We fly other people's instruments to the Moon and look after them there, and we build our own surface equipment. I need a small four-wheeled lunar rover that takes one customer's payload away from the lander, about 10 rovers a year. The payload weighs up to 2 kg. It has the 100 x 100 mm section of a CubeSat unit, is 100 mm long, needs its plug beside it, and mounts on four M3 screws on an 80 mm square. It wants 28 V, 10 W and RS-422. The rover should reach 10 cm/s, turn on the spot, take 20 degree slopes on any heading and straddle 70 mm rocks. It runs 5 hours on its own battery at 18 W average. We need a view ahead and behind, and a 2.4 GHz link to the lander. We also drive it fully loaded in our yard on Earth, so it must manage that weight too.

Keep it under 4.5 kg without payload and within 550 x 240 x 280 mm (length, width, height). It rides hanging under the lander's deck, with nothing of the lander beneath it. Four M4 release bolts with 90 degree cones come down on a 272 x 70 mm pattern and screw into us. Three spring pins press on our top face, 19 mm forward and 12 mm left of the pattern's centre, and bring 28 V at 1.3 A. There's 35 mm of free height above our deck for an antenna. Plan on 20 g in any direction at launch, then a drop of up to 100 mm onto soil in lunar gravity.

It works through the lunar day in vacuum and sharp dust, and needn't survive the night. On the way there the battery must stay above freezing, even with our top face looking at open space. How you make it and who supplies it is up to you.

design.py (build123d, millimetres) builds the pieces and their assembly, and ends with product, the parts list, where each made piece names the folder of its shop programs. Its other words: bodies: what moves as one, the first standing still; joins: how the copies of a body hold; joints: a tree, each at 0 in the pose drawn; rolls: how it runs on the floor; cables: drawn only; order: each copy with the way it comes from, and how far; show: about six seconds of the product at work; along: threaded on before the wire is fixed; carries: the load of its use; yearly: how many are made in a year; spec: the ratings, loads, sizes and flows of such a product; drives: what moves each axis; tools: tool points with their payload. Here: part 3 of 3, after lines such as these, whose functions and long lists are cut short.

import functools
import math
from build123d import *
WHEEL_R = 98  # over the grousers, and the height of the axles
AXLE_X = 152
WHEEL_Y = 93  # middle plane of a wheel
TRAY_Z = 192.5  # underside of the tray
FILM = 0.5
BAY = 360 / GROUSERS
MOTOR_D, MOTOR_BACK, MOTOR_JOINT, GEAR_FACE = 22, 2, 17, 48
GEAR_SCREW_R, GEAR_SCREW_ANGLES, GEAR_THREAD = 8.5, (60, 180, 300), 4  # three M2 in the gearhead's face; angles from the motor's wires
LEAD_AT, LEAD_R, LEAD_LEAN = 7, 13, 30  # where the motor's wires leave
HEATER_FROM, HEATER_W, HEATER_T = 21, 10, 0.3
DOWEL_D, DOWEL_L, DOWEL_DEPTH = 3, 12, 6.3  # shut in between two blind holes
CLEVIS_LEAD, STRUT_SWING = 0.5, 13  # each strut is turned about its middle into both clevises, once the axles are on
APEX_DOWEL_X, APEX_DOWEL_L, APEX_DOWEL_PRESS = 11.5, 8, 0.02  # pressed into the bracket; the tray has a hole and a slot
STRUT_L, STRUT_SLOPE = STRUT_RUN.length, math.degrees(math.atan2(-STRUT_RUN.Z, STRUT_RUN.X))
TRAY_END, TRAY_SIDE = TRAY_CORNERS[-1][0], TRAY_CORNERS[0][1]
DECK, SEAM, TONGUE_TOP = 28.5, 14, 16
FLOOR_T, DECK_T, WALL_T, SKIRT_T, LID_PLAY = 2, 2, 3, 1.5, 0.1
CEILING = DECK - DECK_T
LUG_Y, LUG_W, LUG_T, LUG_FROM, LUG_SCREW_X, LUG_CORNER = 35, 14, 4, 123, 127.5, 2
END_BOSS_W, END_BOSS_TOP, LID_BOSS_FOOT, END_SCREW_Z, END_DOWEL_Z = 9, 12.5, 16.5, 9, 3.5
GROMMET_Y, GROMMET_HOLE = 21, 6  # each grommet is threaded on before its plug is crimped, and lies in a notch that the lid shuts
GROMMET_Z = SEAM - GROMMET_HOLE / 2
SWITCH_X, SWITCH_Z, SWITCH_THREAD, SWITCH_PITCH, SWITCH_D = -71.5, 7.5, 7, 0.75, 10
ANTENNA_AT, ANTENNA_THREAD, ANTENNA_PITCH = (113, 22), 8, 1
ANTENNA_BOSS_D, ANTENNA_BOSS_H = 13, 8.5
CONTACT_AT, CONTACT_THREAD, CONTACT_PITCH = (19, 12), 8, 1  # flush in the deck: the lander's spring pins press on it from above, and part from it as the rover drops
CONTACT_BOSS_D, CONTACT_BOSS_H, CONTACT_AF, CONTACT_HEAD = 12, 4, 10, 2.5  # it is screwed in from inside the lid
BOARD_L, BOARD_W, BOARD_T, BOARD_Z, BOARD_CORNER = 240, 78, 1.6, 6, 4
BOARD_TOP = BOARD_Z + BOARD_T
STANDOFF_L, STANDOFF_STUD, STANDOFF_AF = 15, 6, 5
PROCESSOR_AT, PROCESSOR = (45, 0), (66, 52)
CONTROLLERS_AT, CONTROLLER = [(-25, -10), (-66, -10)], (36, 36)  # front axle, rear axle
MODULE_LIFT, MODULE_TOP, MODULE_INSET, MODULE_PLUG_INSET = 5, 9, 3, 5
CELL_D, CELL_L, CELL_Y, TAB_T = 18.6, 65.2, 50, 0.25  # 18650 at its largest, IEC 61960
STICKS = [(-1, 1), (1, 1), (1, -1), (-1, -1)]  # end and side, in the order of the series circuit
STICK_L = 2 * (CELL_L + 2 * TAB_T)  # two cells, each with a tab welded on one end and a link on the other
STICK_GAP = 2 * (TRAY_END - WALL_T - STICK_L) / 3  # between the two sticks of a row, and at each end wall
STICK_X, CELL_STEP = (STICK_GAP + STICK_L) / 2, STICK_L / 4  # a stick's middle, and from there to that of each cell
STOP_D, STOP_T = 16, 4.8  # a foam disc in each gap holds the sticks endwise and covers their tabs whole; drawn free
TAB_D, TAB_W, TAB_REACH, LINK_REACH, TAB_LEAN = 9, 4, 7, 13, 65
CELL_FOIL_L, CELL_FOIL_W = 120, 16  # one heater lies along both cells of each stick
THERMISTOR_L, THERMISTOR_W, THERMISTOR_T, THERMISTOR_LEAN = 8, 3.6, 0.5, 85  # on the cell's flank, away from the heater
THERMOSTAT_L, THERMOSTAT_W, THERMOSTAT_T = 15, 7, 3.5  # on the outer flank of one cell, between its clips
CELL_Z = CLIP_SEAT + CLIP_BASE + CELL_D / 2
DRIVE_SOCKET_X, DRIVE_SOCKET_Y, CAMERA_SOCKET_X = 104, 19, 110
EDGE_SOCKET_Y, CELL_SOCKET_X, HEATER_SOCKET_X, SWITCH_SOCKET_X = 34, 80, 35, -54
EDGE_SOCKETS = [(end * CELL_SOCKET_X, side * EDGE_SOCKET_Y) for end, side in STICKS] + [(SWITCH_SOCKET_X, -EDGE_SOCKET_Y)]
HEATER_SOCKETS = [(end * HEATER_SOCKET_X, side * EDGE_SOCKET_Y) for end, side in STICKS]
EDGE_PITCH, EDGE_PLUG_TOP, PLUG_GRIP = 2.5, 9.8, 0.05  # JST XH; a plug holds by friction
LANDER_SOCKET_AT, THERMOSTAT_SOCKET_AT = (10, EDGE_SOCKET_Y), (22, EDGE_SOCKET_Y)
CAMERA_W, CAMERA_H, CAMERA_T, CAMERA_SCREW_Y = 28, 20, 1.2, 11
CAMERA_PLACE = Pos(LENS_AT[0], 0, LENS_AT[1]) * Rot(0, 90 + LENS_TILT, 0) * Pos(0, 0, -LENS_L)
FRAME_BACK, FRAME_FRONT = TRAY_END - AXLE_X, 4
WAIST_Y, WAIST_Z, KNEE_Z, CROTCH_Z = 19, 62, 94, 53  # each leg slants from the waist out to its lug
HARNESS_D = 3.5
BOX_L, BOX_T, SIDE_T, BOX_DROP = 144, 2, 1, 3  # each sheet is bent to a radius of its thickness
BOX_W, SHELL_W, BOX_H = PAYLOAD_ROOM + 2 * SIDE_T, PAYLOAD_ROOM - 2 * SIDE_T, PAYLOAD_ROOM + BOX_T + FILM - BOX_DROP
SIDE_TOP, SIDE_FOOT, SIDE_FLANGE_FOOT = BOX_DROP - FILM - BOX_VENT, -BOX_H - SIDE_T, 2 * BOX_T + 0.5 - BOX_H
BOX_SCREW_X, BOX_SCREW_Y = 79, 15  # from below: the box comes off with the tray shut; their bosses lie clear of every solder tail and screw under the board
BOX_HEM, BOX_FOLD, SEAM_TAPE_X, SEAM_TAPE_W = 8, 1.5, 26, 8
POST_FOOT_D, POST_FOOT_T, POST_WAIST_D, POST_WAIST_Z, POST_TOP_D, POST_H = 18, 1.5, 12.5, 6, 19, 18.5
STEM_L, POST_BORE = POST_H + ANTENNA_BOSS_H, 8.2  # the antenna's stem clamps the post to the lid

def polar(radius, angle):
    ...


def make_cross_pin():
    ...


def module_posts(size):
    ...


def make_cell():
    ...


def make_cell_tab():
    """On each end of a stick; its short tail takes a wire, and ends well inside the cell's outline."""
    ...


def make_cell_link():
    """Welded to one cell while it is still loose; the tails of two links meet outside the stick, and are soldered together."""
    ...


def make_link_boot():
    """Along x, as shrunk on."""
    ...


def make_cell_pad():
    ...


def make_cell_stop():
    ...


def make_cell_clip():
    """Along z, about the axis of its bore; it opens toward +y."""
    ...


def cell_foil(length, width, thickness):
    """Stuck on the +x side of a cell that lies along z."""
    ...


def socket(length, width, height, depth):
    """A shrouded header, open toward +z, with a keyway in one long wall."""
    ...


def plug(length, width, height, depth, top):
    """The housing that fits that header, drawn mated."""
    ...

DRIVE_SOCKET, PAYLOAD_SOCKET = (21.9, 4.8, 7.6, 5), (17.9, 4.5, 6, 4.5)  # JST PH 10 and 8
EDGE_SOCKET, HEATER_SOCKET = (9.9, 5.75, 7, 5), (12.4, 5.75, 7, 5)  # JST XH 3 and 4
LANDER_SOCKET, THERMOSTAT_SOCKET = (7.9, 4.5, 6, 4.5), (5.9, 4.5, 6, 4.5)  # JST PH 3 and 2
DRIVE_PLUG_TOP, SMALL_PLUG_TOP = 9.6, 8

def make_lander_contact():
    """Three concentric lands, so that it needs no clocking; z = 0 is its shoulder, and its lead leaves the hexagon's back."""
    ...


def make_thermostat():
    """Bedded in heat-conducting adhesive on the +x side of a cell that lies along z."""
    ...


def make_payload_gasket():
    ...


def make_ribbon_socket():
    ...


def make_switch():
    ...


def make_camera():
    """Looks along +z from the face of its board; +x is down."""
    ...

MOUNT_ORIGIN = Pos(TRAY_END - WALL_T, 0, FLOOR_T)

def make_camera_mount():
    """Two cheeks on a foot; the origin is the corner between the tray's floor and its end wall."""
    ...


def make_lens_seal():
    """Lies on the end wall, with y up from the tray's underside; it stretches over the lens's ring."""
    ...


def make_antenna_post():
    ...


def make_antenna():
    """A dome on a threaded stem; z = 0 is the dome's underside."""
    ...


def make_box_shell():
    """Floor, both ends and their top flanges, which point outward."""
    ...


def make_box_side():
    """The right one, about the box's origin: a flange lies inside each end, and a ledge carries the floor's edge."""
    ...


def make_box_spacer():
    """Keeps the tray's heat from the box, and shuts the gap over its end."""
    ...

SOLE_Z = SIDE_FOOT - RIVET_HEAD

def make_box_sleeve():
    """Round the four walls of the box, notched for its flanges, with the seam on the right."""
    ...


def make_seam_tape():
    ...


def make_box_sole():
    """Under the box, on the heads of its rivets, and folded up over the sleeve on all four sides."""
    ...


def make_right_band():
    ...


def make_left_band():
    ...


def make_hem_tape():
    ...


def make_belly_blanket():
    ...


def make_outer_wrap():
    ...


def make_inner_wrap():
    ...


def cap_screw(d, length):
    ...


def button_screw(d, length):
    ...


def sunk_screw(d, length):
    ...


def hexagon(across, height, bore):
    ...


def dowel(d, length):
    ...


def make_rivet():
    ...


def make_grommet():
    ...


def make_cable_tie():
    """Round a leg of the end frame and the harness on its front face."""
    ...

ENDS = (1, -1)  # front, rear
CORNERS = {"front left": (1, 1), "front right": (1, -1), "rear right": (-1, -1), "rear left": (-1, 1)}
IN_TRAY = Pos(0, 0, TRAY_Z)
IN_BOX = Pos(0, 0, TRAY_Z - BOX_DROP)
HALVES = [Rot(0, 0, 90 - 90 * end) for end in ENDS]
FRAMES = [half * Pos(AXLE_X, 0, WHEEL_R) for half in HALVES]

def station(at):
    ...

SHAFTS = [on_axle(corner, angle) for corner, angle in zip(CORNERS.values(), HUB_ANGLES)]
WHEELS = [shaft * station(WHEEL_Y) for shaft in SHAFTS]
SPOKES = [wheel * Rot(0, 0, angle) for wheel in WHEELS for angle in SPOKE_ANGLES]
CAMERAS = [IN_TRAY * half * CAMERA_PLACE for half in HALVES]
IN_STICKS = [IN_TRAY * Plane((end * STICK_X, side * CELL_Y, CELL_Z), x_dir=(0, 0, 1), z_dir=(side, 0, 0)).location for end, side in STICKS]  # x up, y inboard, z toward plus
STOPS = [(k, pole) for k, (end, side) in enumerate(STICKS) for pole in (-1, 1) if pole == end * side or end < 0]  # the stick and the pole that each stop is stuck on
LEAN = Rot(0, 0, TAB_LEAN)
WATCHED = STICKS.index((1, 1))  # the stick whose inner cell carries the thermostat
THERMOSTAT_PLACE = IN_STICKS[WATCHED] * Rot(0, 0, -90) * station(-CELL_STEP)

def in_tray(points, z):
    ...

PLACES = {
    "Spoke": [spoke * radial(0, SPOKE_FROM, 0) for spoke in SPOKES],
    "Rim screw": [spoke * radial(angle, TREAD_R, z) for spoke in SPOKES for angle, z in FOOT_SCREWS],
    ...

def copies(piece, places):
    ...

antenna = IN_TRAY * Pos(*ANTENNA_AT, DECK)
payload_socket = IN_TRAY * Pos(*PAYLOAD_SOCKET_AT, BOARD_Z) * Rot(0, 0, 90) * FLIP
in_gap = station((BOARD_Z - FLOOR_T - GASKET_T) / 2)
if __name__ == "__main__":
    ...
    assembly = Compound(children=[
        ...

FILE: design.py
        *copies(plug(*DRIVE_SOCKET, DRIVE_PLUG_TOP), PLACES["Drive socket"]),  # Drive plug
        *copies(socket(*EDGE_SOCKET), PLACES["Edge socket"]),  # Edge socket
        *copies(plug(*EDGE_SOCKET, EDGE_PLUG_TOP), PLACES["Edge socket"]),  # Edge plug
        *copies(socket(*HEATER_SOCKET), PLACES["Heater socket"]),  # Heater socket
        *copies(plug(*HEATER_SOCKET, EDGE_PLUG_TOP), PLACES["Heater socket"]),  # Heater plug
        *copies(make_ribbon_socket(), [IN_TRAY * half * Pos(CAMERA_SOCKET_X, 0, BOARD_TOP) for half in HALVES]),  # Ribbon socket
        payload_socket * socket(*PAYLOAD_SOCKET),  # Payload socket-1
        payload_socket * in_gap * make_payload_gasket(),  # Payload gasket-1
        *copies(socket(*LANDER_SOCKET), PLACES["Lander socket"]),  # Lander socket
        *copies(plug(*LANDER_SOCKET, SMALL_PLUG_TOP), PLACES["Lander socket"]),  # Lander plug
        IN_TRAY * Pos(*CONTACT_AT, DECK - CONTACT_BOSS_H) * make_lander_contact(),  # Lander contact-1
        *copies(socket(*THERMOSTAT_SOCKET), PLACES["Thermostat socket"]),  # Thermostat socket
        *copies(plug(*THERMOSTAT_SOCKET, SMALL_PLUG_TOP), PLACES["Thermostat socket"]),  # Thermostat plug
        THERMOSTAT_PLACE * make_thermostat(),  # Cell thermostat-1
        *copies(make_cell_clip(), PLACES["Cell clip"]),  # Cell clip
        *copies(make_cell(), PLACES["Cell"]),  # Cell
        *copies(make_cell_tab(), PLACES["Cell tab"]),  # Cell tab
        *copies(make_cell_link(), PLACES["Cell link"]),  # Cell link
        *copies(make_link_boot(), [stick * LEAN for stick in IN_STICKS]),  # Link boot
        *copies(make_cell_stop(), PLACES["Cell stop"]),  # Cell stop
        *copies(cell_foil(CELL_FOIL_L, CELL_FOIL_W, HEATER_T), IN_STICKS),  # Cell heater
        *copies(cell_foil(THERMISTOR_L, THERMISTOR_W, THERMISTOR_T), PLACES["Cell thermistor"]),  # Cell thermistor
        *copies(make_cell_pad(), in_tray([(end * STICK_X, side * CELL_Y) for end, side in STICKS], CEILING)),  # Cell pad
        IN_TRAY * Pos(SWITCH_X, -TRAY_SIDE, SWITCH_Z) * Rot(90, 0, 0) * make_switch(),  # Inhibit switch-1
        *copies(make_camera(), CAMERAS),  # Camera
        *copies(make_camera_mount(), [IN_TRAY * half * MOUNT_ORIGIN for half in HALVES]),  # Camera mount
        *copies(make_lens_seal(), PLACES["Lens seal"]),  # Lens seal
        antenna * make_antenna_post(),  # Antenna post-1
        antenna * station(POST_H) * make_antenna(),  # Antenna-1
        *copies(make_grommet(), PLACES["Grommet"]),  # Grommet
        *copies(make_cable_tie(), PLACES["Cable tie"]),  # Cable tie
        IN_BOX * make_box_shell(),  # Box shell-1
        *copies(make_box_side(), [IN_BOX * half for half in HALVES]),  # Box side
        *copies(make_box_spacer(), [IN_BOX * Pos(end * BOX_SCREW_X, 0) for end in ENDS]),  # Box spacer
        IN_BOX * make_box_sleeve(),  # Box sleeve-1
        IN_BOX * Pos(SEAM_TAPE_X, -BOX_W / 2 - FILM, SIDE_TOP) * Rot(90, 0, 0) * make_seam_tape(),  # Seam tape-1
        IN_BOX * station(SOLE_Z) * make_box_sole(),  # Box sole-1
        IN_TRAY * make_right_band(),  # Right band-1
        IN_TRAY * HALVES[1] * make_left_band(),  # Left band-1
        *copies(make_hem_tape(), [IN_TRAY * half for half in HALVES]),  # Hem tape
        IN_TRAY * station(-FILM) * make_belly_blanket(),  # Belly blanket-1
        *copies(make_outer_wrap(), FRAMES),  # Outer wrap
        *copies(make_inner_wrap(), FRAMES),  # Inner wrap
        *copies(cap_screw(2, 12), PLACES["Rim screw"]),  # Rim screw
        *copies(cap_screw(1.6, 12), PLACES["Spoke screw"]),  # Spoke screw
        *copies(cap_screw(1.6, 14), PLACES["Foot screw"]),  # Foot screw
        *copies(hexagon(3.2, 1.3, 1.6), PLACES["Spoke nut"]),  # Spoke nut
        *copies(cap_screw(2, 10), PLACES["Hub screw"]),  # Hub screw
        *copies(cap_screw(2, 8), PLACES["Gearhead screw"]),  # Gearhead screw
        *copies(sunk_screw(2, 6), PLACES["Flange screw"]),  # Flange screw
        *copies(make_cross_pin(), PLACES["Cross pin"]),  # Cross pin
        *copies(cap_screw(1.6, 4), PLACES["Cover screw"]),  # Cover screw
        *copies(dowel(DOWEL_D, DOWEL_L), PLACES["Dowel"]),  # Dowel
        *copies(dowel(DOWEL_D, APEX_DOWEL_L), PLACES["Apex dowel"]),  # Apex dowel
        *copies(cap_screw(3, 16), PLACES["Frame screw"]),  # Frame screw
        *copies(button_screw(4, 12), PLACES["Lug screw"]),  # Lug screw
        *copies(sunk_screw(3, 10), PLACES["Leg screw"]),  # Leg screw
        *copies(sunk_screw(2, 10), PLACES["Apex pin screw"]),  # Apex pin screw
        *copies(sunk_screw(2, 12), PLACES["Node screw"]),  # Node screw
        *copies(button_screw(2.5, 8), PLACES["Apex screw"]),  # Apex screw
        *copies(button_screw(3, 10), PLACES["Box screw"]),  # Box screw
        *copies(make_rivet(), PLACES["Rivet"]),  # Rivet
        *copies(sunk_screw(2, 5), PLACES["Clip screw"]),  # Clip screw
        *copies(cap_screw(2, 5), PLACES["Module screw"]),  # Module screw
        *copies(cap_screw(2, 5), PLACES["Camera screw"]),  # Camera screw
        *copies(sunk_screw(2, 10), PLACES["Mount screw"]),  # Mount screw
        *copies(button_screw(2.5, 10), PLACES["Deck screw"]),  # Deck screw
        *copies(sunk_screw(2, 20), PLACES["Lid screw"]),  # Lid screw
        *copies(sunk_screw(2, 4), PLACES["Blanking screw"]),  # Blanking screw
        *copies(sunk_screw(2, 6), PLACES["Side screw"]),  # Side screw
    ])


# ======== The product
AMBER, GOLD, BUFF = "#b4500a plastic", "#e2a414 anodised aluminium", "#dccdb4"


def made(name, material, finish, **more):
    return {name: {"folder": name.lower().replace(" ", "_"), "material": material, "finish": finish, **more}}


def bought(name, what, material, finish, grams, **more):
    return {name: {"bought": what, "material": material, "finish": finish, "grams": grams, **more}}


def thread(d, pitch, start, end, male=False):
    return {"male": male, "d": d, "pitch": pitch, "from": list(start), "to": list(end)}


def named(piece, count, first=0):
    return [f"{piece}-{first + k + 1}" for k in range(count)]


def way(place, axis=(0, 0, 1)):
    return [round(v, 4) for v in (place * Pos(axis)).position - place.position]


def put(names, toward, travel, **more):
    return {"put": [names] if isinstance(names, str) else names, "from": list(toward), "travel": travel, **more}


def drive_in(piece, count, first=0, travel=25):
    """Steps that put those copies in along their own axes; parallel ones share a step."""
    ways = {}
    for name, place in zip(named(piece, count, first), PLACES[piece][first:]):
        ways.setdefault(tuple(way(place)), []).append(name)
    return [put(names, toward, travel) for toward, names in ways.items()]


def housing_of(k):
    end, side = list(CORNERS.values())[k]
    return f"{'Drive' if end * side < 0 else 'Mirrored drive'} housing-{1 + (end < 0)}"


def bearing(k):
    return [f"Bearing inner ring-{k}", f"Bearing outer ring-{k}"]


def drive_steps(k):
    n, out, inward = k + 1, way(SHAFTS[k]), way(SHAFTS[k], (0, 0, -1))
    end, side = list(CORNERS.values())[k]
    return [
        {"group": f"motor {n}", "steps": [{"put": [f"Gearmotor-{n}", f"Gearmotor output-{n}"]}, put(f"Motor flange-{n}", out, 15), *drive_in("Gearhead screw", 3, 3 * k)]},
        {"group": f"cover {n}", "steps": [{"put": [f"Dust cover-{n}"]}, put(f"Lip seal-{n}", inward, 10)]},
        {"group": f"spindle {n}", "steps": [
            {"put": [f"Output shaft-{n}"]}, put(bearing(2 * k + 1), out, 40), put(f"Inner spacer-{n}", out, 35), put(f"Outer spacer-{n}", out, 35), put(bearing(2 * k + 2), out, 25), put(f"Circlip-{n}", out, 25)]},
        {"group": f"drive {n}", "steps": [
            {"put": [housing_of(k)]}, put(f"@spindle {n}", inward, 70), put(f"@motor {n}", inward, 30), *drive_in("Flange screw", 3, 3 * k),
            put(f"@cover {n}", out, 25), *drive_in("Cover screw", 3, 3 * k), put(f"Wheel collar-{n}", out, 20), *drive_in("Cross pin", 1, k), {"put": [f"Drive heater-{n}"], "in_place": "wound"},
            *drive_in("Dowel", 2, 6 * (end < 0) + 2 * (end == side), 15)]},
    ]


def axle_steps(e):
    end, pair = ENDS[e], (2 * e, 2 * e + 1)
    return [*drive_steps(pair[0]), *drive_steps(pair[1]), {"group": f"axle {e + 1}", "steps": [
        {"put": [f"End frame-{e + 1}"]}, *[put(f"@drive {k + 1}", (-end, 0, 0), 60) for k in pair], *drive_in("Frame screw", 4, 6 * e)]}]


def wheel_steps(k):
    steps, spokes = [{"put": [f"Hub-{k + 1}"]}], range(3 * k, 3 * k + 3)
    for s in spokes:
        out = way(SPOKES[s], (1, 0, 0))
        steps += [put(f"Spoke-{s + 1}", out, 15), *drive_in("Spoke screw", 1, s), *drive_in("Spoke nut", 1, 2 * s, 8),
                  put(f"Spoke foot-{s + 1}", out, 10), *drive_in("Foot screw", 1, s), *drive_in("Spoke nut", 1, 2 * s + 1, 8)]
    steps.append(put(f"Rim-{k + 1}", way(WHEELS[k]), 40))
    along_rim = {"at": list(WHEELS[k].position), "axis": way(WHEELS[k]), "angle": BAY}
    for s in spokes:
        steps += [{"put": [f"Foot shoe-{s + 1}"], "turn": along_rim, "path": [way(SPOKES[s] * Rot(0, 0, BAY), (-10, 0, 0)), way(WHEELS[k], (0, 0, 30))]}, *drive_in("Rim screw", 4, 4 * s, 15)]
    return {"group": f"wheel {k + 1}", "steps": steps}


def stick_steps(k):
    """Each cell gets its tab and its link while both its ends are free."""
    stick, cells = IN_STICKS[k], []
    for n, pole in ((2 * k + 1, -1), (2 * k + 2, 1)):
        cells.append({"group": f"cell {n}", "steps": [{"put": [f"Cell-{n}"]}, put(f"Cell tab-{n}", way(stick, (0, 0, pole)), 10), put(f"Cell link-{n}", way(stick, (0, 0, -pole)), 10)]})
    stops = [step for n, (owner, _) in enumerate(STOPS) if owner == k for step in drive_in("Cell stop", 1, n, 10)]
    return [*cells, {"group": f"stick {k + 1}", "steps": [
        {"put": [f"@cell {2 * k + 1}"]}, put(f"@cell {2 * k + 2}", way(stick), 10), put(f"Link boot-{k + 1}", way(stick * LEAN, (1, 0, 0)), 10), *stops,
        put(f"Cell heater-{k + 1}", ABOVE, 10), put(f"Cell thermistor-{k + 1}", way(PLACES["Cell thermistor"][k], (1, 0, 0)), 10),
        *[put("Cell thermostat-1", way(THERMOSTAT_PLACE, (1, 0, 0)), 10)] * (k == WATCHED)]}]


def stick_in(end, side):
    """A rear stick comes down clear of the end wall and is pushed against it; the front one then fills the row."""
    name = f"@stick {STICKS.index((end, side)) + 1}"
    return put(name, ABOVE, 30) if end > 0 else {"put": [name], "path": [[round(STOP_T - STICK_GAP + 0.5, 1), 0, 0], [0, 0, 30]]}

def strut_step(k):
    end, side = list(CORNERS.values())[k]
    swing = {"at": list((PLACES["Strut"][k] * Pos(STRUT_L / 2, 0, 0)).position), "axis": [0, -end, 0], "angle": STRUT_SWING}
    return put(f"Strut-{k + 1}", (0, side, 0), 40, turn=swing)


ABOVE, BELOW = (0, 0, 1), (0, 0, -1)
MODULES = ["Processor module-1", *named("Motor controller", 2)]
PLUGGED = {"Drive": 4, "Edge": len(EDGE_SOCKETS), "Heater": len(HEATER_SOCKETS), "Lander": 1, "Thermostat": 1}
SOCKETS = [*[name for kind, count in PLUGGED.items() for name in named(f"{kind} socket", count)], *named("Ribbon socket", 2)]
ORDER = [
    *axle_steps(0), *axle_steps(1), *[wheel_steps(k) for k in range(4)], *[step for k in range(4) for step in stick_steps(k)],
    {"group": "box", "steps": [
        {"put": ["Box shell-1"]}, put("Box side-1", (0, -1, 0), 25), put("Box side-2", (0, 1, 0), 25), *drive_in("Rivet", 12, travel=10),
        put("Box sleeve-1", BELOW, BOX_H + 10), put("Seam tape-1", (0, -1, 0), 10), put("Box sole-1", BELOW, 15), put(named("Box spacer", 2), ABOVE, 10)]},
    {"group": "board", "steps": [{"put": ["Carrier board-1"]}, put(SOCKETS, ABOVE, 15), put("Payload converter-1", ABOVE, 15), put("Payload socket-1", BELOW, 15), put("Payload gasket-1", BELOW, 20), put(MODULES, ABOVE, 20), *drive_in("Module screw", 12)]},
    *[{"group": f"camera {e + 1}", "steps": [{"put": [f"Camera mount-{e + 1}"]}, put(f"Camera-{e + 1}", ABOVE, 40), *drive_in("Camera screw", 2, 2 * e)]} for e in (0, 1)],
    *[{"group": f"apex {n + 1}", "steps": [{"put": [f"Apex bracket-{n + 1}"]}, *drive_in("Apex dowel", 2, 2 * n, 10)]} for n in (0, 1)],
    {"group": "radiator", "steps": [
        {"put": ["Radiator lid-1"]}, put("Radiator tape-1", ABOVE, 10), *drive_in("Blanking screw", 6), put("Antenna post-1", ABOVE, 12), put("Antenna-1", ABOVE, 35),
        put("Lander contact-1", BELOW, 20), put(named("Cell pad", 4), BELOW, 20)]},
    {"put": ["Tray-1"]}, put("Belly blanket-1", BELOW, 10), put("@apex 1", BELOW, 10), put("@apex 2", BELOW, 10), *drive_in("Apex screw", 4, travel=30), put("Inhibit switch-1", (0, -1, 0), 25),
    *[step for e, end in enumerate(ENDS) for step in (*drive_in("Dowel", 2, 6 * e + 4, 15), put(f"@axle {e + 1}", (end, 0, 0), 50), *drive_in("Frame screw", 2, 6 * e + 4))],
    *[strut_step(k) for k in range(4)], *drive_in("Apex pin screw", 4), *drive_in("Node screw", 4),
    put(named("Cell clip", 16), ABOVE, 30), *drive_in("Clip screw", 16, travel=30), put("@board", ABOVE, 40), put(named("Standoff", 9), ABOVE, 30),
    put("@camera 1", ABOVE, 35), put("@camera 2", ABOVE, 35), *drive_in("Mount screw", 4),
    *[stick_in(end, side) for end, side in sorted(STICKS)], put([*named("Edge plug", 5), *named("Heater plug", 4), "Thermostat plug-1"], ABOVE, 25),
    *[{"put": named("Drive plug", 2, 2 * e), "path": [[6 * end, 0, 0], [0, 0, 25]]} for e, end in enumerate(ENDS)], put(named("Grommet", 4), ABOVE, 15),
    put(named("Thermal pad", 3), ABOVE, 15), put("Lander plug-1", ABOVE, 25), put("@radiator", ABOVE, 25), *drive_in("Deck screw", 9), *drive_in("Lid screw", 6), *drive_in("Side screw", 6),
    *drive_in("Lens seal", 2, travel=20), {"put": named("Cable tie", 4), "in_place": "tied"}, *drive_in("Deck lug", 4), *drive_in("Lug screw", 4), *drive_in("Leg screw", 4),
    put("Right band-1", (0, -1, 0), 60), put("Left band-1", (0, 1, 0), 60), put("Hem tape-1", (0, -1, 0), 60), put("Hem tape-2", (0, 1, 0), 60),
    *[{"put": [f"Inner wrap-{e + 1}"], "path": [[-16 * end, 0, 0], [0, 0, -130]]} for e, end in enumerate(ENDS)],
    *[put(f"Outer wrap-{e + 1}", (end, 0, 0), 45) for e, end in enumerate(ENDS)],
    *[step for k in range(4) for step in (put(f"@wheel {k + 1}", way(WHEELS[k]), 40), *drive_in("Hub screw", 2, 2 * k))],
    put("@box", BELOW, 120), *drive_in("Box screw", 4, travel=120),
]


def turning_with(k):
    """The copies that turn with one wheel."""
    counts = {"Rim": 1, "Hub": 1, "Spoke": 3, "Spoke foot": 3, "Foot shoe": 3, "Rim screw": 12, "Spoke screw": 3, "Foot screw": 3, "Spoke nut": 6, "Hub screw": 2, "Wheel collar": 1,
              "Cross pin": 1, "Output shaft": 1, "Circlip": 1, "Bearing inner ring": 2, "Inner spacer": 1, "Gearmotor output": 1}
    return [name for piece, count in counts.items() for name in named(piece, count, k * count)]


def cable(d, finish, stations, place=IN_TRAY):
    return {"d": d, "finish": finish, "through": [["chassis", list((place * Pos(at)).position), way(place, Vector(toward).normalized())] for at, toward in stations]}


def drive_cables(end, side):
    """The harness from its plug through the grommet and down the leg to the motor, and the heater's pair that leaves it."""
    def mirrored(stations):
        return [((end * x, side * y, z), (end * u, side * v, w)) for (x, y, z), (u, v, w) in stations]

    axle, front, down_leg = WHEEL_R - TRAY_Z, AXLE_X + FRAME_FRONT + HARNESS_D / 2 + 0.15, (0, WAIST_Y - LUG_Y, WAIST_Z - KNEE_Z)
    lead_z, lead_x = polar(LEAD_R, LEAD_LEAN)
    foil_z, foil_x = polar(MOTOR_D / 2 + HEATER_T + 0.5, LEAD_LEAN)
    harness = [((DRIVE_SOCKET_X - DRIVE_SOCKET[2] / 2 + DRIVE_PLUG_TOP, DRIVE_SOCKET_Y, BOARD_TOP + DRIVE_SOCKET[1] / 2), (1, 0, 0)),
               ((TRAY_END - 4, GROMMET_Y, GROMMET_Z), (1, 0, 0)), ((TRAY_END + 2, GROMMET_Y, GROMMET_Z), (1, 0, 0)), ((front - 4, 22.5, GROMMET_Z - 4.5), (1, 0.2, -1)),
               ((front, 26, axle + 84), (0, 0, -1)), ((front, 23, axle + 70), down_leg), ((front + 1, 13, axle + 46), (0.05, -0.3, -1)),
               ((front + 3, LEAD_AT, axle + 22), (0, 0, -1)), ((AXLE_X + lead_x, LEAD_AT, axle + lead_z), (-lead_x, 0, -lead_z))]
    pair = [((AXLE_X + lead_x, LEAD_AT + 2.5, axle + lead_z), (0, 1, 0)), ((AXLE_X + foil_x, HEATER_FROM + 3, axle + foil_z), (0, 1, 0))]
    return [cable(HARNESS_D, "#d06a1e plastic", mirrored(harness)), cable(1, "red plastic", mirrored(pair))]


def stick_cables(end, side):
    """One wire from each of a stick's tabs and from its links to its plug; two from its heater and two from its thermistor to theirs."""
    def mirrored(stations):
        return [((end * x, side * y, z), (end * u, side * v, w)) for (x, y, z), (u, v, w) in stations]

    def on_stick(x, radius, lean):
        rise, reach = polar(radius, lean)
        return (x, CELL_Y - reach, CELL_Z + rise), (0, -reach, rise)

    def into_plug(x):
        return [((x, EDGE_SOCKET_Y + 3, top + 4), (0, -1, 0)), ((x, EDGE_SOCKET_Y, top), BELOW)]

    top, lane, on, back = BOARD_TOP + EDGE_PLUG_TOP, (BOARD_W / 2 - 0.7, CELL_Z), (1, 0, 0), (-1, 0, 0)
    inner, middle, outer = (CELL_SOCKET_X + k * EDGE_PITCH for k in (-1, 0, 1))
    first, last = (STICK_X + k * (STICK_L / 2 + 0.5) for k in (-1, 1))
    passage = (END_BOSS_TOP + LID_BOSS_FOOT) / 2  # the outer tab's wire is unfused: it runs between the tray's boss and the lid's, where the lid can't trap it
    ways = [[on_stick(first, TAB_REACH - 1, TAB_LEAN), ((first + 1, 40.5, CELL_Z + 4.5), (1, -1, 0)), ((first + 10, *lane), on), ((inner - 7, *lane), on), ((inner - 2, 38.5, top + 1.5), (1, 0, 1.5)), *into_plug(inner)],
            [on_stick(STICK_X, LINK_REACH, TAB_LEAN), ((STICK_X + 4, 33, top + 6), on), ((middle - 3.5, EDGE_SOCKET_Y - 1, top + 5.5), (1, 0.2, -0.3)), ((middle, EDGE_SOCKET_Y, top), BELOW)],
            [(on_stick(last, TAB_REACH - 1, TAB_LEAN)[0], (0, -1, -1)), ((last, 40.5, passage + 0.5), (0, -1, -0.4)), ((last - 4.5, 36, passage), back),
             ((98, *lane), back), ((outer + 6, *lane), back), ((outer + 2, 38.5, top + 1.5), (-1, 0, 1.5)), *into_plug(outer)]]
    cables = [cable(1, colour, mirrored(stations)) for colour, stations in zip(("black plastic", "white plastic", "red plastic")[::end * side], ways)]
    pins = [HEATER_SOCKET_X + end * side * (k - 1.5) * EDGE_PITCH for k in range(4)]
    for x, colour in zip(pins, ("red plastic", "black plastic")):
        cables.append(cable(0.8, colour, mirrored([(on_stick(x, CELL_D / 2 + 0.6, 45)[0], (0, -1, -0.3)), *into_plug(x)])))
    for x in pins[2:]:
        cables.append(cable(0.6, "white plastic", mirrored([(on_stick(x, CELL_D / 2 + 0.7, THERMISTOR_LEAN - 5)[0], (0, -0.1, 1)), *into_plug(x)])))
    return cables


def small_cables():
    top, under = BOARD_TOP + EDGE_PLUG_TOP, FLOOR_T + 1.5
    cables = [cable(0.3, AMBER, [((CAMERA_SOCKET_X + 2, 0, BOARD_TOP + 1), (1, 0, 0)), ((CAMERA_PLACE * Pos(6.5, 0, -CAMERA_T - 1)).position, way(CAMERA_PLACE, (-1, 0, 0)))], IN_TRAY * half) for half in HALVES]
    loop = [((107, 14, 16), (-0.3, -1, 0)), ((104, -10, 17), (-0.2, -1, 0)), ((93, -22, 18), (-1, 0, 0)), ((83, -10, 18), (0, 1, 0)), ((80, 14, 17), (-0.5, 1, 0))]  # slack to lift the lid
    cables.append(cable(1.1, "grey plastic", [((*ANTENNA_AT, DECK - ANTENNA_BOSS_H), BELOW), *loop, ((66, 22, BOARD_TOP + MODULE_LIFT + BOARD_T + 0.55), (-1, 0, 0))]))
    for k in (-1, 1):  # the switch's pair passes under the cells, between two clips
        x, pin = SWITCH_X + 1.6 * k, SWITCH_SOCKET_X + k * EDGE_PITCH
        cables.append(cable(1, "red plastic", [((x, 16 - TRAY_SIDE, SWITCH_Z), (0, 1, 0)), ((x + 3, -60, under), (0.3, 1, 0)), ((x + 7, -47, under), (0.3, 1, 0)), ((x + 9, -41.3, 9.5), (0.2, 0.5, 1)),
                                               ((x + 10.5, -39.3, CELL_Z), (0.3, 0.2, 1)), ((pin - 3, -37, top + 5), (1, 1, 0)), ((pin, -EDGE_SOCKET_Y, top), BELOW)]))
    return cables


def lander_cables():
    """The three cores from the contact in the deck, with slack to lift the lid, and the thermostat's pair, which passes under its cell."""
    top, (x, y), back = BOARD_TOP + SMALL_PLUG_TOP, CONTACT_AT, DECK - CONTACT_BOSS_H - CONTACT_HEAD
    plug_x, plug_y = LANDER_SOCKET_AT
    cables = [cable(1.5, "blue plastic", [((x, y, back), (-1, 0, -0.6)), ((x - 12, y, 19), (-1, 0, 0)), ((-35, y, 19), (-1, 0, 0)), ((-44, y + 7, 19), (0, 1, 0)), ((-35, y + 14, 19), (1, 0, 0)),
                                          ((plug_x - 10, y + 14, top + 5), (1, 0, 0)), ((plug_x, plug_y - 5, top + 5.5), (0.4, 1, 0)), ((plug_x, plug_y, top), BELOW)])]
    end, flank, under = STICK_X - CELL_STEP - THERMOSTAT_L / 2, CELL_Y + (CELL_D + THERMOSTAT_T) / 2, FLOOR_T + 1.5
    for k in (-1, 1):
        lane, pin = end - 3.2 + k / 2, THERMOSTAT_SOCKET_AT[0] + k
        cables.append(cable(0.8, "white plastic", [((end, flank, CELL_Z - k), (-1, 0, 0)), ((lane, flank, CELL_Z - 5), BELOW), ((lane, CELL_Y + 3, under), (0, -1, 0)), ((lane, CELL_Y - 3, under), (0, -1, 0)),
                                                   ((lane, 41.2, 9.5), (0, -0.5, 1)), ((lane, 39.7, CELL_Z), (0, -0.1, 1)), (((lane + pin) / 2, EDGE_SOCKET_Y + 2.7, top + 4), (-0.3, -1, 0)), ((pin, EDGE_SOCKET_Y, top), BELOW)]))
    return cables


STANDARD = {  # every screw has a locking patch on its thread (DIN 267-28), which these names leave out
    "Rim screw": "ISO4762 M2x12", "Spoke screw": "ISO4762 M1.6x12", "Foot screw": "ISO4762 M1.6x14", "Spoke nut": "ISO4032 M1.6", "Hub screw": "ISO4762 M2x10",
    "Gearhead screw": "ISO4762 M2x8", "Flange screw": "ISO10642 M2x6", "Cover screw": "ISO4762 M1.6x4", "Dowel": "ISO2338 3x12", "Frame screw": "ISO4762 M3x16",
    "Lug screw": "ISO7380 M4x12", "Leg screw": "ISO10642 M3x10", "Apex pin screw": "ISO10642 M2x10", "Node screw": "ISO10642 M2x12", "Apex screw": "ISO7380 M2.5x8",
    "Box screw": "ISO7380 M3x10", "Rivet": "RIVET 2x3", "Clip screw": "ISO10642 M2x5", "Module screw": "ISO4762 M2x5", "Camera screw": "ISO4762 M2x5",
    "Mount screw": "ISO10642 M2x10", "Deck screw": "ISO7380 M2.5x10", "Lid screw": "ISO10642 M2x20", "Side screw": "ISO10642 M2x6",
    "Blanking screw": "ISO10642 M2x4", "Apex dowel": "ISO2338 3x8", "Bearing inner ring": "BEARING 6900", "Bearing outer ring": "BEARING 6900",
}
AL6061, AL7075, STAINLESS, POLYMER = "aluminium 6061-T6", "aluminium 7075-T6", "stainless steel 303", "acetal (POM)"
SHAFT_STEEL = "stainless steel 420"
GEARMOTOR = "brushless flat motor 24 V 5 W with Hall sensors and planetary gearhead 22 mm 590:1, 1.5 N m, 3 N m peak, 0.4 A, hardened shaft with two flats, vacuum grease"
RATED, PEAK = 1.5, 3  # N m at a wheel; the controllers limit the current to the peak
TOP_SPEED = 100  # mm a second over the ground
PAYLOAD_KG = 2
ROLL = 400

product = {
    "name": "2U lunar rover",
    "yearly": 10,
    "pieces": {
        **made("Tray", AL6061, "aluminium"), **made("End frame", AL6061, "aluminium"), **made("Deck lug", AL6061, "aluminium"),
        **made("Radiator tape", "PET", "#6f7174 plastic"),
        **made("Radiator lid", AL6061, "#c4c6c8 anodised aluminium", threads=[
            thread(ANTENNA_THREAD, ANTENNA_PITCH, (*ANTENNA_AT, DECK), (*ANTENNA_AT, DECK - ANTENNA_BOSS_H)), thread(CONTACT_THREAD, CONTACT_PITCH, (*CONTACT_AT, DECK), (*CONTACT_AT, DECK - CONTACT_BOSS_H))]),
        **made("Drive housing", AL7075, GOLD), **made("Mirrored drive housing", AL7075, GOLD), **made("Strut", AL6061, "aluminium"), **made("Apex bracket", AL6061, "aluminium"),
        **made("Rim", AL7075, "aluminium"), **made("Hub", AL7075, BUFF + " anodised aluminium"), **made("Spoke", AL6061, "aluminium"),
        **made("Spoke foot", "PEEK", BUFF + " plastic"), **made("Foot shoe", "PEEK", BUFF + " plastic"),
        **made("Output shaft", SHAFT_STEEL, "stainless steel"), **made("Wheel collar", STAINLESS, "stainless steel"), **made("Dust cover", AL6061, "aluminium"),
        **made("Inner spacer", STAINLESS, "stainless steel"), **made("Outer spacer", STAINLESS, "stainless steel"), **made("Motor flange", AL7075, "aluminium"),
        **made("Carrier board", "FR4", "green plastic"), **made("Camera mount", AL6061, "aluminium"), **made("Antenna post", "PEEK", BUFF + " plastic"),
        **made("Thermal pad", "silicone", "grey rubber"),  # a soft, filled grade that conducts heat
        **made("Cell clip", POLYMER, "white plastic", flexible=True),
        **{name: piece for pad in ("Cell stop", "Cell pad", "Lens seal", "Payload gasket") for name, piece in made(pad, "foam", "grey rubber").items()},  # silicone foam
        **made("Cell tab", "nickel silver", "nickel silver"), **made("Cell link", "nickel silver", "nickel silver"),
        **made("Box shell", "aluminium 5052-H32", "aluminium"), **made("Box side", "aluminium 5052-H32", "aluminium"), **made("Box spacer", "PEEK", BUFF + " plastic"),
        **{name: piece for blanket in ("Box sleeve", "Box sole", "Right band", "Left band", "Belly blanket", "Outer wrap", "Inner wrap") for name, piece in made(blanket, "PET", AMBER).items()},
        **made("Hem tape", "PET", "#e0960f plastic"), **made("Seam tape", "PET", "#a8420a plastic"),
        **bought("Gearmotor", GEARMOTOR, "stainless steel", "stainless steel", 108, threads=[thread(2, 0.4, (*polar(GEAR_SCREW_R, a), 0), (*polar(GEAR_SCREW_R, a), -GEAR_THREAD)) for a in GEAR_SCREW_ANGLES]),
        **bought("Gearmotor output", GEARMOTOR, "stainless steel", "stainless steel", 2.4),
        **bought("Lip seal", "PTFE lip seal in a stainless case 10 x 14 x 3", "PTFE", "white plastic", 0.5, flexible=True),
        **bought("Cross pin", "slotted spring pin ISO 8752 2.5 x 16, heavy duty, 4.38 kN", "spring steel", "spring steel", 0.37, flexible=True),
        **bought("Circlip", "shaft circlip DIN 471 10 x 1, groove 9.6 x 1.1", "spring steel", "blackened spring steel", 0.4, flexible=True),
        **bought("Drive heater", "self-limiting PTC foil heater 28 V 1 W, 40 C, 10 x 69, self-adhesive", "polyimide", "#a02a12 plastic", 0.5, flexible=True),
        **bought("Cell heater", "self-limiting PTC foil heater 28 V 2.25 W, 40 C, 16 x 120, self-adhesive", "polyimide", "#c87a14 plastic", 1, flexible=True),
        **bought("Cell thermistor", "film thermistor NTC 10k, 8 x 3.6 x 0.5, self-adhesive", "polyimide", "#c87a14 plastic", 0.1, flexible=True),
        **bought("Cell thermostat", "insulated bimetal thermostat 15 x 7 x 3.5, closes under 5 C, opens over 15 C, 48 V DC 2 A, with leads", "PBT", "white plastic", 1.5),
        **bought("Link boot", "heat-shrink sleeve 3.2 with adhesive lining, 5.6 long", "polyolefin", "black plastic", 0.03, flexible=True),
        **bought("Cell", "lithium-ion cell 18650, 3.6 V 3.5 Ah, with PTC and current interrupter", "steel", "#3fb548 plastic", 48),
        **bought("Processor module", "processor module 5 V 4 W with 802.11n radio, two camera ports and 32 GB", "FR4", "#2a2d2e plastic", 38,
                 threads=[thread(2, 0.4, (x, y, 0), (x, y, MODULE_LIFT + BOARD_T)) for x, y in module_posts(PROCESSOR)]),
        **bought("Motor controller", "two-axis brushless servo controller module 10 to 36 V, 1 A an axis, Hall inputs, CAN", "FR4", "#55585a plastic", 16,
                 threads=[thread(2, 0.4, (x, y, 0), (x, y, MODULE_LIFT + BOARD_T)) for x, y in module_posts(CONTROLLER)]),
        **bought("Camera", "camera module 5 MP 3.3 V 0.4 W with M12 lens", "FR4 and aluminium", "black plastic", 14),
        **bought("Antenna", "dome antenna 2.4 GHz, stem M8 x 1 x 27, with coaxial lead", "brass", "black plastic", 9, threads=[thread(ANTENNA_THREAD, ANTENNA_PITCH, (0, 0, 0), (0, 0, -STEM_L), True)]),
        **bought("Inhibit switch", "sealed latching push switch M7 x 0.75, 36 V DC 3 A", "brass", "black plastic", 5, threads=[thread(SWITCH_THREAD, SWITCH_PITCH, (0, 0, 0), (0, 0, -7), True)]),
        **bought("Drive socket", "JST PH header S10B-PH-K, 10 ways, 2 A", "PA66", "white plastic", 0.9), **bought("Drive plug", "JST PH housing PHR-10 with crimp contacts", "PA66", "white plastic", 0.7),
        **bought("Edge socket", "JST XH header B3B-XH-A, 3 ways, 3 A", "PA66", "white plastic", 0.4), **bought("Edge plug", "JST XH housing XHP-3 with crimp contacts", "PA66", "white plastic", 0.3),
        **bought("Heater socket", "JST XH header B4B-XH-A, 4 ways, 3 A", "PA66", "white plastic", 0.5), **bought("Heater plug", "JST XH housing XHP-4 with crimp contacts", "PA66", "white plastic", 0.4),
        **bought("Lander socket", "JST PH header B3B-PH-K, 3 ways, 2 A", "PA66", "white plastic", 0.3), **bought("Lander plug", "JST PH housing PHR-3 with crimp contacts", "PA66", "white plastic", 0.2),
        **bought("Thermostat socket", "JST PH header B2B-PH-K, 2 ways, 2 A", "PA66", "white plastic", 0.2), **bought("Thermostat plug", "JST PH housing PHR-2 with crimp contacts", "PA66", "white plastic", 0.15),
        **bought("Lander contact", "sealed panel target for spring pins M8 x 1, rear mounted, 3 concentric gilt lands, 48 V 2 A, with lead", "brass", "#8c8e90 plastic", 3,
                 threads=[thread(CONTACT_THREAD, CONTACT_PITCH, (0, 0, 0), (0, 0, CONTACT_BOSS_H + FILM), True)]),
        **bought("Payload converter", "buck-boost converter module 22 to 36 V in, 28 V 0.4 A out, 91%", "FR4", "#3a3d40 plastic", 8),
        **bought("Payload socket", "JST PH header B8B-PH-K, 8 ways, 2 A", "PA66", "white plastic", 0.6), **bought("Ribbon socket", "flat cable connector FH12, 15 ways", "LCP", "#d8d0b8 plastic", 0.3),
        **bought("Standoff", "male-female hexagon standoff M2.5 x 15 + 6, 5 across flats, brass", "brass", "brass", 2.8,
                 threads=[thread(2.5, 0.45, (0, 0, 0), (0, 0, -STANDOFF_STUD), True), thread(2.5, 0.45, (0, 0, STANDOFF_L), (0, 0, STANDOFF_L - 6))]),
        **bought("Grommet", "rubber grommet for a 6 mm hole, 6 x 4, 3 mm panel", "silicone", "black rubber", 0.26, flexible=True),
        **bought("Cable tie", "cable tie 2.5 x 100, 80 N", "PA66", "black plastic", 0.3, flexible=True),
        **{name: {"bought": size, "finish": "stainless steel"} for name, size in STANDARD.items()},
    },
    "bodies": {"chassis": ["Tray-1"], **{f"{corner} wheel": turning_with(k) for k, corner in enumerate(CORNERS)}},
    "joins": [
        *[join for n in (1, 2, 3, 4) for join in (
            [f"Drive heater-{n}", f"Gearmotor-{n}", "glue"], [f"Cross pin-{n}", f"Wheel collar-{n}", "press"], [f"Lip seal-{n}", f"Dust cover-{n}", "press"],
            [f"Cable tie-{n}", f"End frame-{(n + 1) // 2}", "tie"], [f"Apex dowel-{n}", f"Apex bracket-{(n + 1) // 2}", "press"])],
        # a plug holds by its contacts and a detent, and pulls out by hand
        *[[f"{kind} plug-{k + 1}", f"{kind} socket-{k + 1}", "press"] for kind, count in PLUGGED.items() for k in range(count)],
        *[[name, "Carrier board-1", "solder"] for name in (*SOCKETS, "Payload socket-1", "Payload converter-1")],
        *[join for n in range(1, 9) for join in (
            [f"Cell-{n}", f"Cell tab-{n}", "weld"], [f"Cell-{n}", f"Cell link-{n}", "weld"], [f"Cell-{n}", f"Cell clip-{2 * n - 1}", "snap"], [f"Cell-{n}", f"Cell clip-{2 * n}", "snap"],
            [f"Cell heater-{(n + 1) // 2}", f"Cell-{n}", "glue"])],
        *[join for n, (end, side) in enumerate(STICKS, 1) for join in (
            [f"Cell link-{2 * n - 1}", f"Cell link-{2 * n}", "solder"], [f"Link boot-{n}", f"Cell link-{2 * n}", "glue"], [f"Cell thermistor-{n}", f"Cell-{2 * n - (end == side)}", "glue"])],
        ["Cell thermostat-1", f"Cell-{2 * WATCHED + 1}", "glue"],
        # pads, stops and lens seals are self-adhesive on one side
        *[[f"Thermal pad-{k + 1}", name, "glue"] for k, name in enumerate(MODULES)],
        *[[f"Cell stop-{n + 1}", f"Cell tab-{2 * k + 1 + (pole > 0)}", "glue"] for n, (k, pole) in enumerate(STOPS)],
        *[[name, "Radiator lid-1", "glue"] for name in (*named("Cell pad", 4), "Radiator tape-1")],
        *[[name, "Tray-1", "glue"] for name in named("Lens seal", 2)],
        # the blankets are taped on and to each other, and peel off for service
        *[[name, "Tray-1", "glue"] for name in ("Right band-1", "Left band-1", "Belly blanket-1")],
        ["Hem tape-1", "Right band-1", "glue"], ["Hem tape-2", "Left band-1", "glue"],
        *[["Box sleeve-1", name, "glue"] for name in ("Box side-1", "Box side-2", "Box sole-1", "Seam tape-1")],
        *[join for e in (1, 2) for join in ([f"Outer wrap-{e}", f"Inner wrap-{e}", "glue"], [f"Inner wrap-{e}", f"Drive housing-{e}", "glue"], [f"Inner wrap-{e}", f"Mirrored drive housing-{e}", "glue"])],
    ],
    "joints": [{"name": corner, "type": "hinge", "on": "chassis", "moves": f"{corner} wheel", "at": [end * AXLE_X, side * WHEEL_Y, WHEEL_R], "axis": [0, 1, 0]} for corner, (end, side) in CORNERS.items()],
    "drives": [{"joint": corner, "by": [f"Gearmotor-{k + 1}", f"Gearmotor output-{k + 1}"], "rated": RATED, "peak": PEAK, "speed": round(math.degrees(TOP_SPEED / WHEEL_R)), "brake": False} for k, corner in enumerate(CORNERS)],
    "tools": [{"on": "Box shell-1", "at": [0, 0, TRAY_Z - BOX_DROP - BOX_H / 2], "payload_kg": PAYLOAD_KG}],
    "rolls": {"along": [1, 0, 0], "wheels": [[corner, f"Rim-{k + 1}"] for k, corner in enumerate(CORNERS)]},
    "carries": [{"on": ["Box shell-1"], "newtons": 10 * PAYLOAD_KG}],
    # Battery: eight 18650 cells in series, 28.8 V (24 to 33.6), 3.5 Ah; each stick of two reaches the board by three wires (J1 to J4), which also feed the cell monitor.
    #   It passes a 3 A fuse and the inhibit switch (J5, two wires), which parts it from every load and from the charger; 2.7 A at the peak. There is no stop button.
    # Lander, 28 V 1.3 A (contact in the deck, three cores to J17, 2 A fuse): it feeds the essential rail and the charger (0.5 A to 33.1 V, only while both processor and monitor allow it), and keeps the drives off.
    #   Awake or asleep, it also feeds the cell heaters, through the thermostat (J24, two wires), which holds the cells at 5 to 15 C.
    #   Its third pin holds the rover asleep with the switch closed; the rover starts when the lander lets go of that pin, or when it drops away from the pins.
    # Essential rail 28 V 0.6 A, from battery or lander through diodes and a 1.5 A fuse. A guard that needs no processor parts it from the battery while any one cell is under 2.6 V,
    #   and joins it again at 2.8 V; the monitor sheds the load bus before that, at 2.9 V. From it:
    #   5 V 1.2 A from a step-down converter, which stops under 23 V and starts again by itself at 25 V: processor module with its radio (coaxial lead to the antenna), Hall sensors.
    #     The watchdog (3 s, after 60 s to boot) switches this converter off and on, and so restarts the processor.
    #   3.3 V 0.3 A: both cameras (flat cables, J14 and J15), inertial sensor, watchdog, RS-422.
    #   cell heaters 28 V 0.32 A, switched by the processor: one on each stick, with a thermistor apart from it (J6 to J9, four wires).
    # Load bus 28 V 2.1 A, behind the monitor's cut-out, which the processor closes again after a trip. From it:
    #   drive rail 28 V 1.6 A, which rises in 3 ms and only while the processor holds it on: two controller modules (front and rear axle), each of which drives two gearmotors at 0.4 A peak;
    #     each harness (J10 to J13, ten wires) has three phases, 5 V, ground, three Hall signals and the drive heater's pair. There are no brakes: the gears' friction and shorted windings hold.
    #   drive heaters 28 V 0.14 A, switched by the processor.
    #   payload 28 V 0.36 A from a buck-boost converter behind its own fuse, with RS-422, at the socket in the floor (J16); a TVS array beside the socket clamps each pair.
    "cables": [*[c for corner in CORNERS.values() for c in drive_cables(*corner)], *[c for stick in STICKS for c in stick_cables(*stick)], *small_cables(), *lander_cables()],
    "order": ORDER,
    "show": [{"move": {"roll": ROLL}, "seconds": 4, "steady": True}, {"move": {"roll": 0}, "seconds": 4, "steady": True}],
    "spec": {"grams": 3900,
             "size": [500, 218, 251.5], "volts": 28.8, "watts": 18, "run_hours": 5, "hot": dict.fromkeys(named("Drive heater", 4) + named("Cell heater", 4), 40),
             "loads": [{"joint": "front right", "newton_metres": PEAK}]},
}
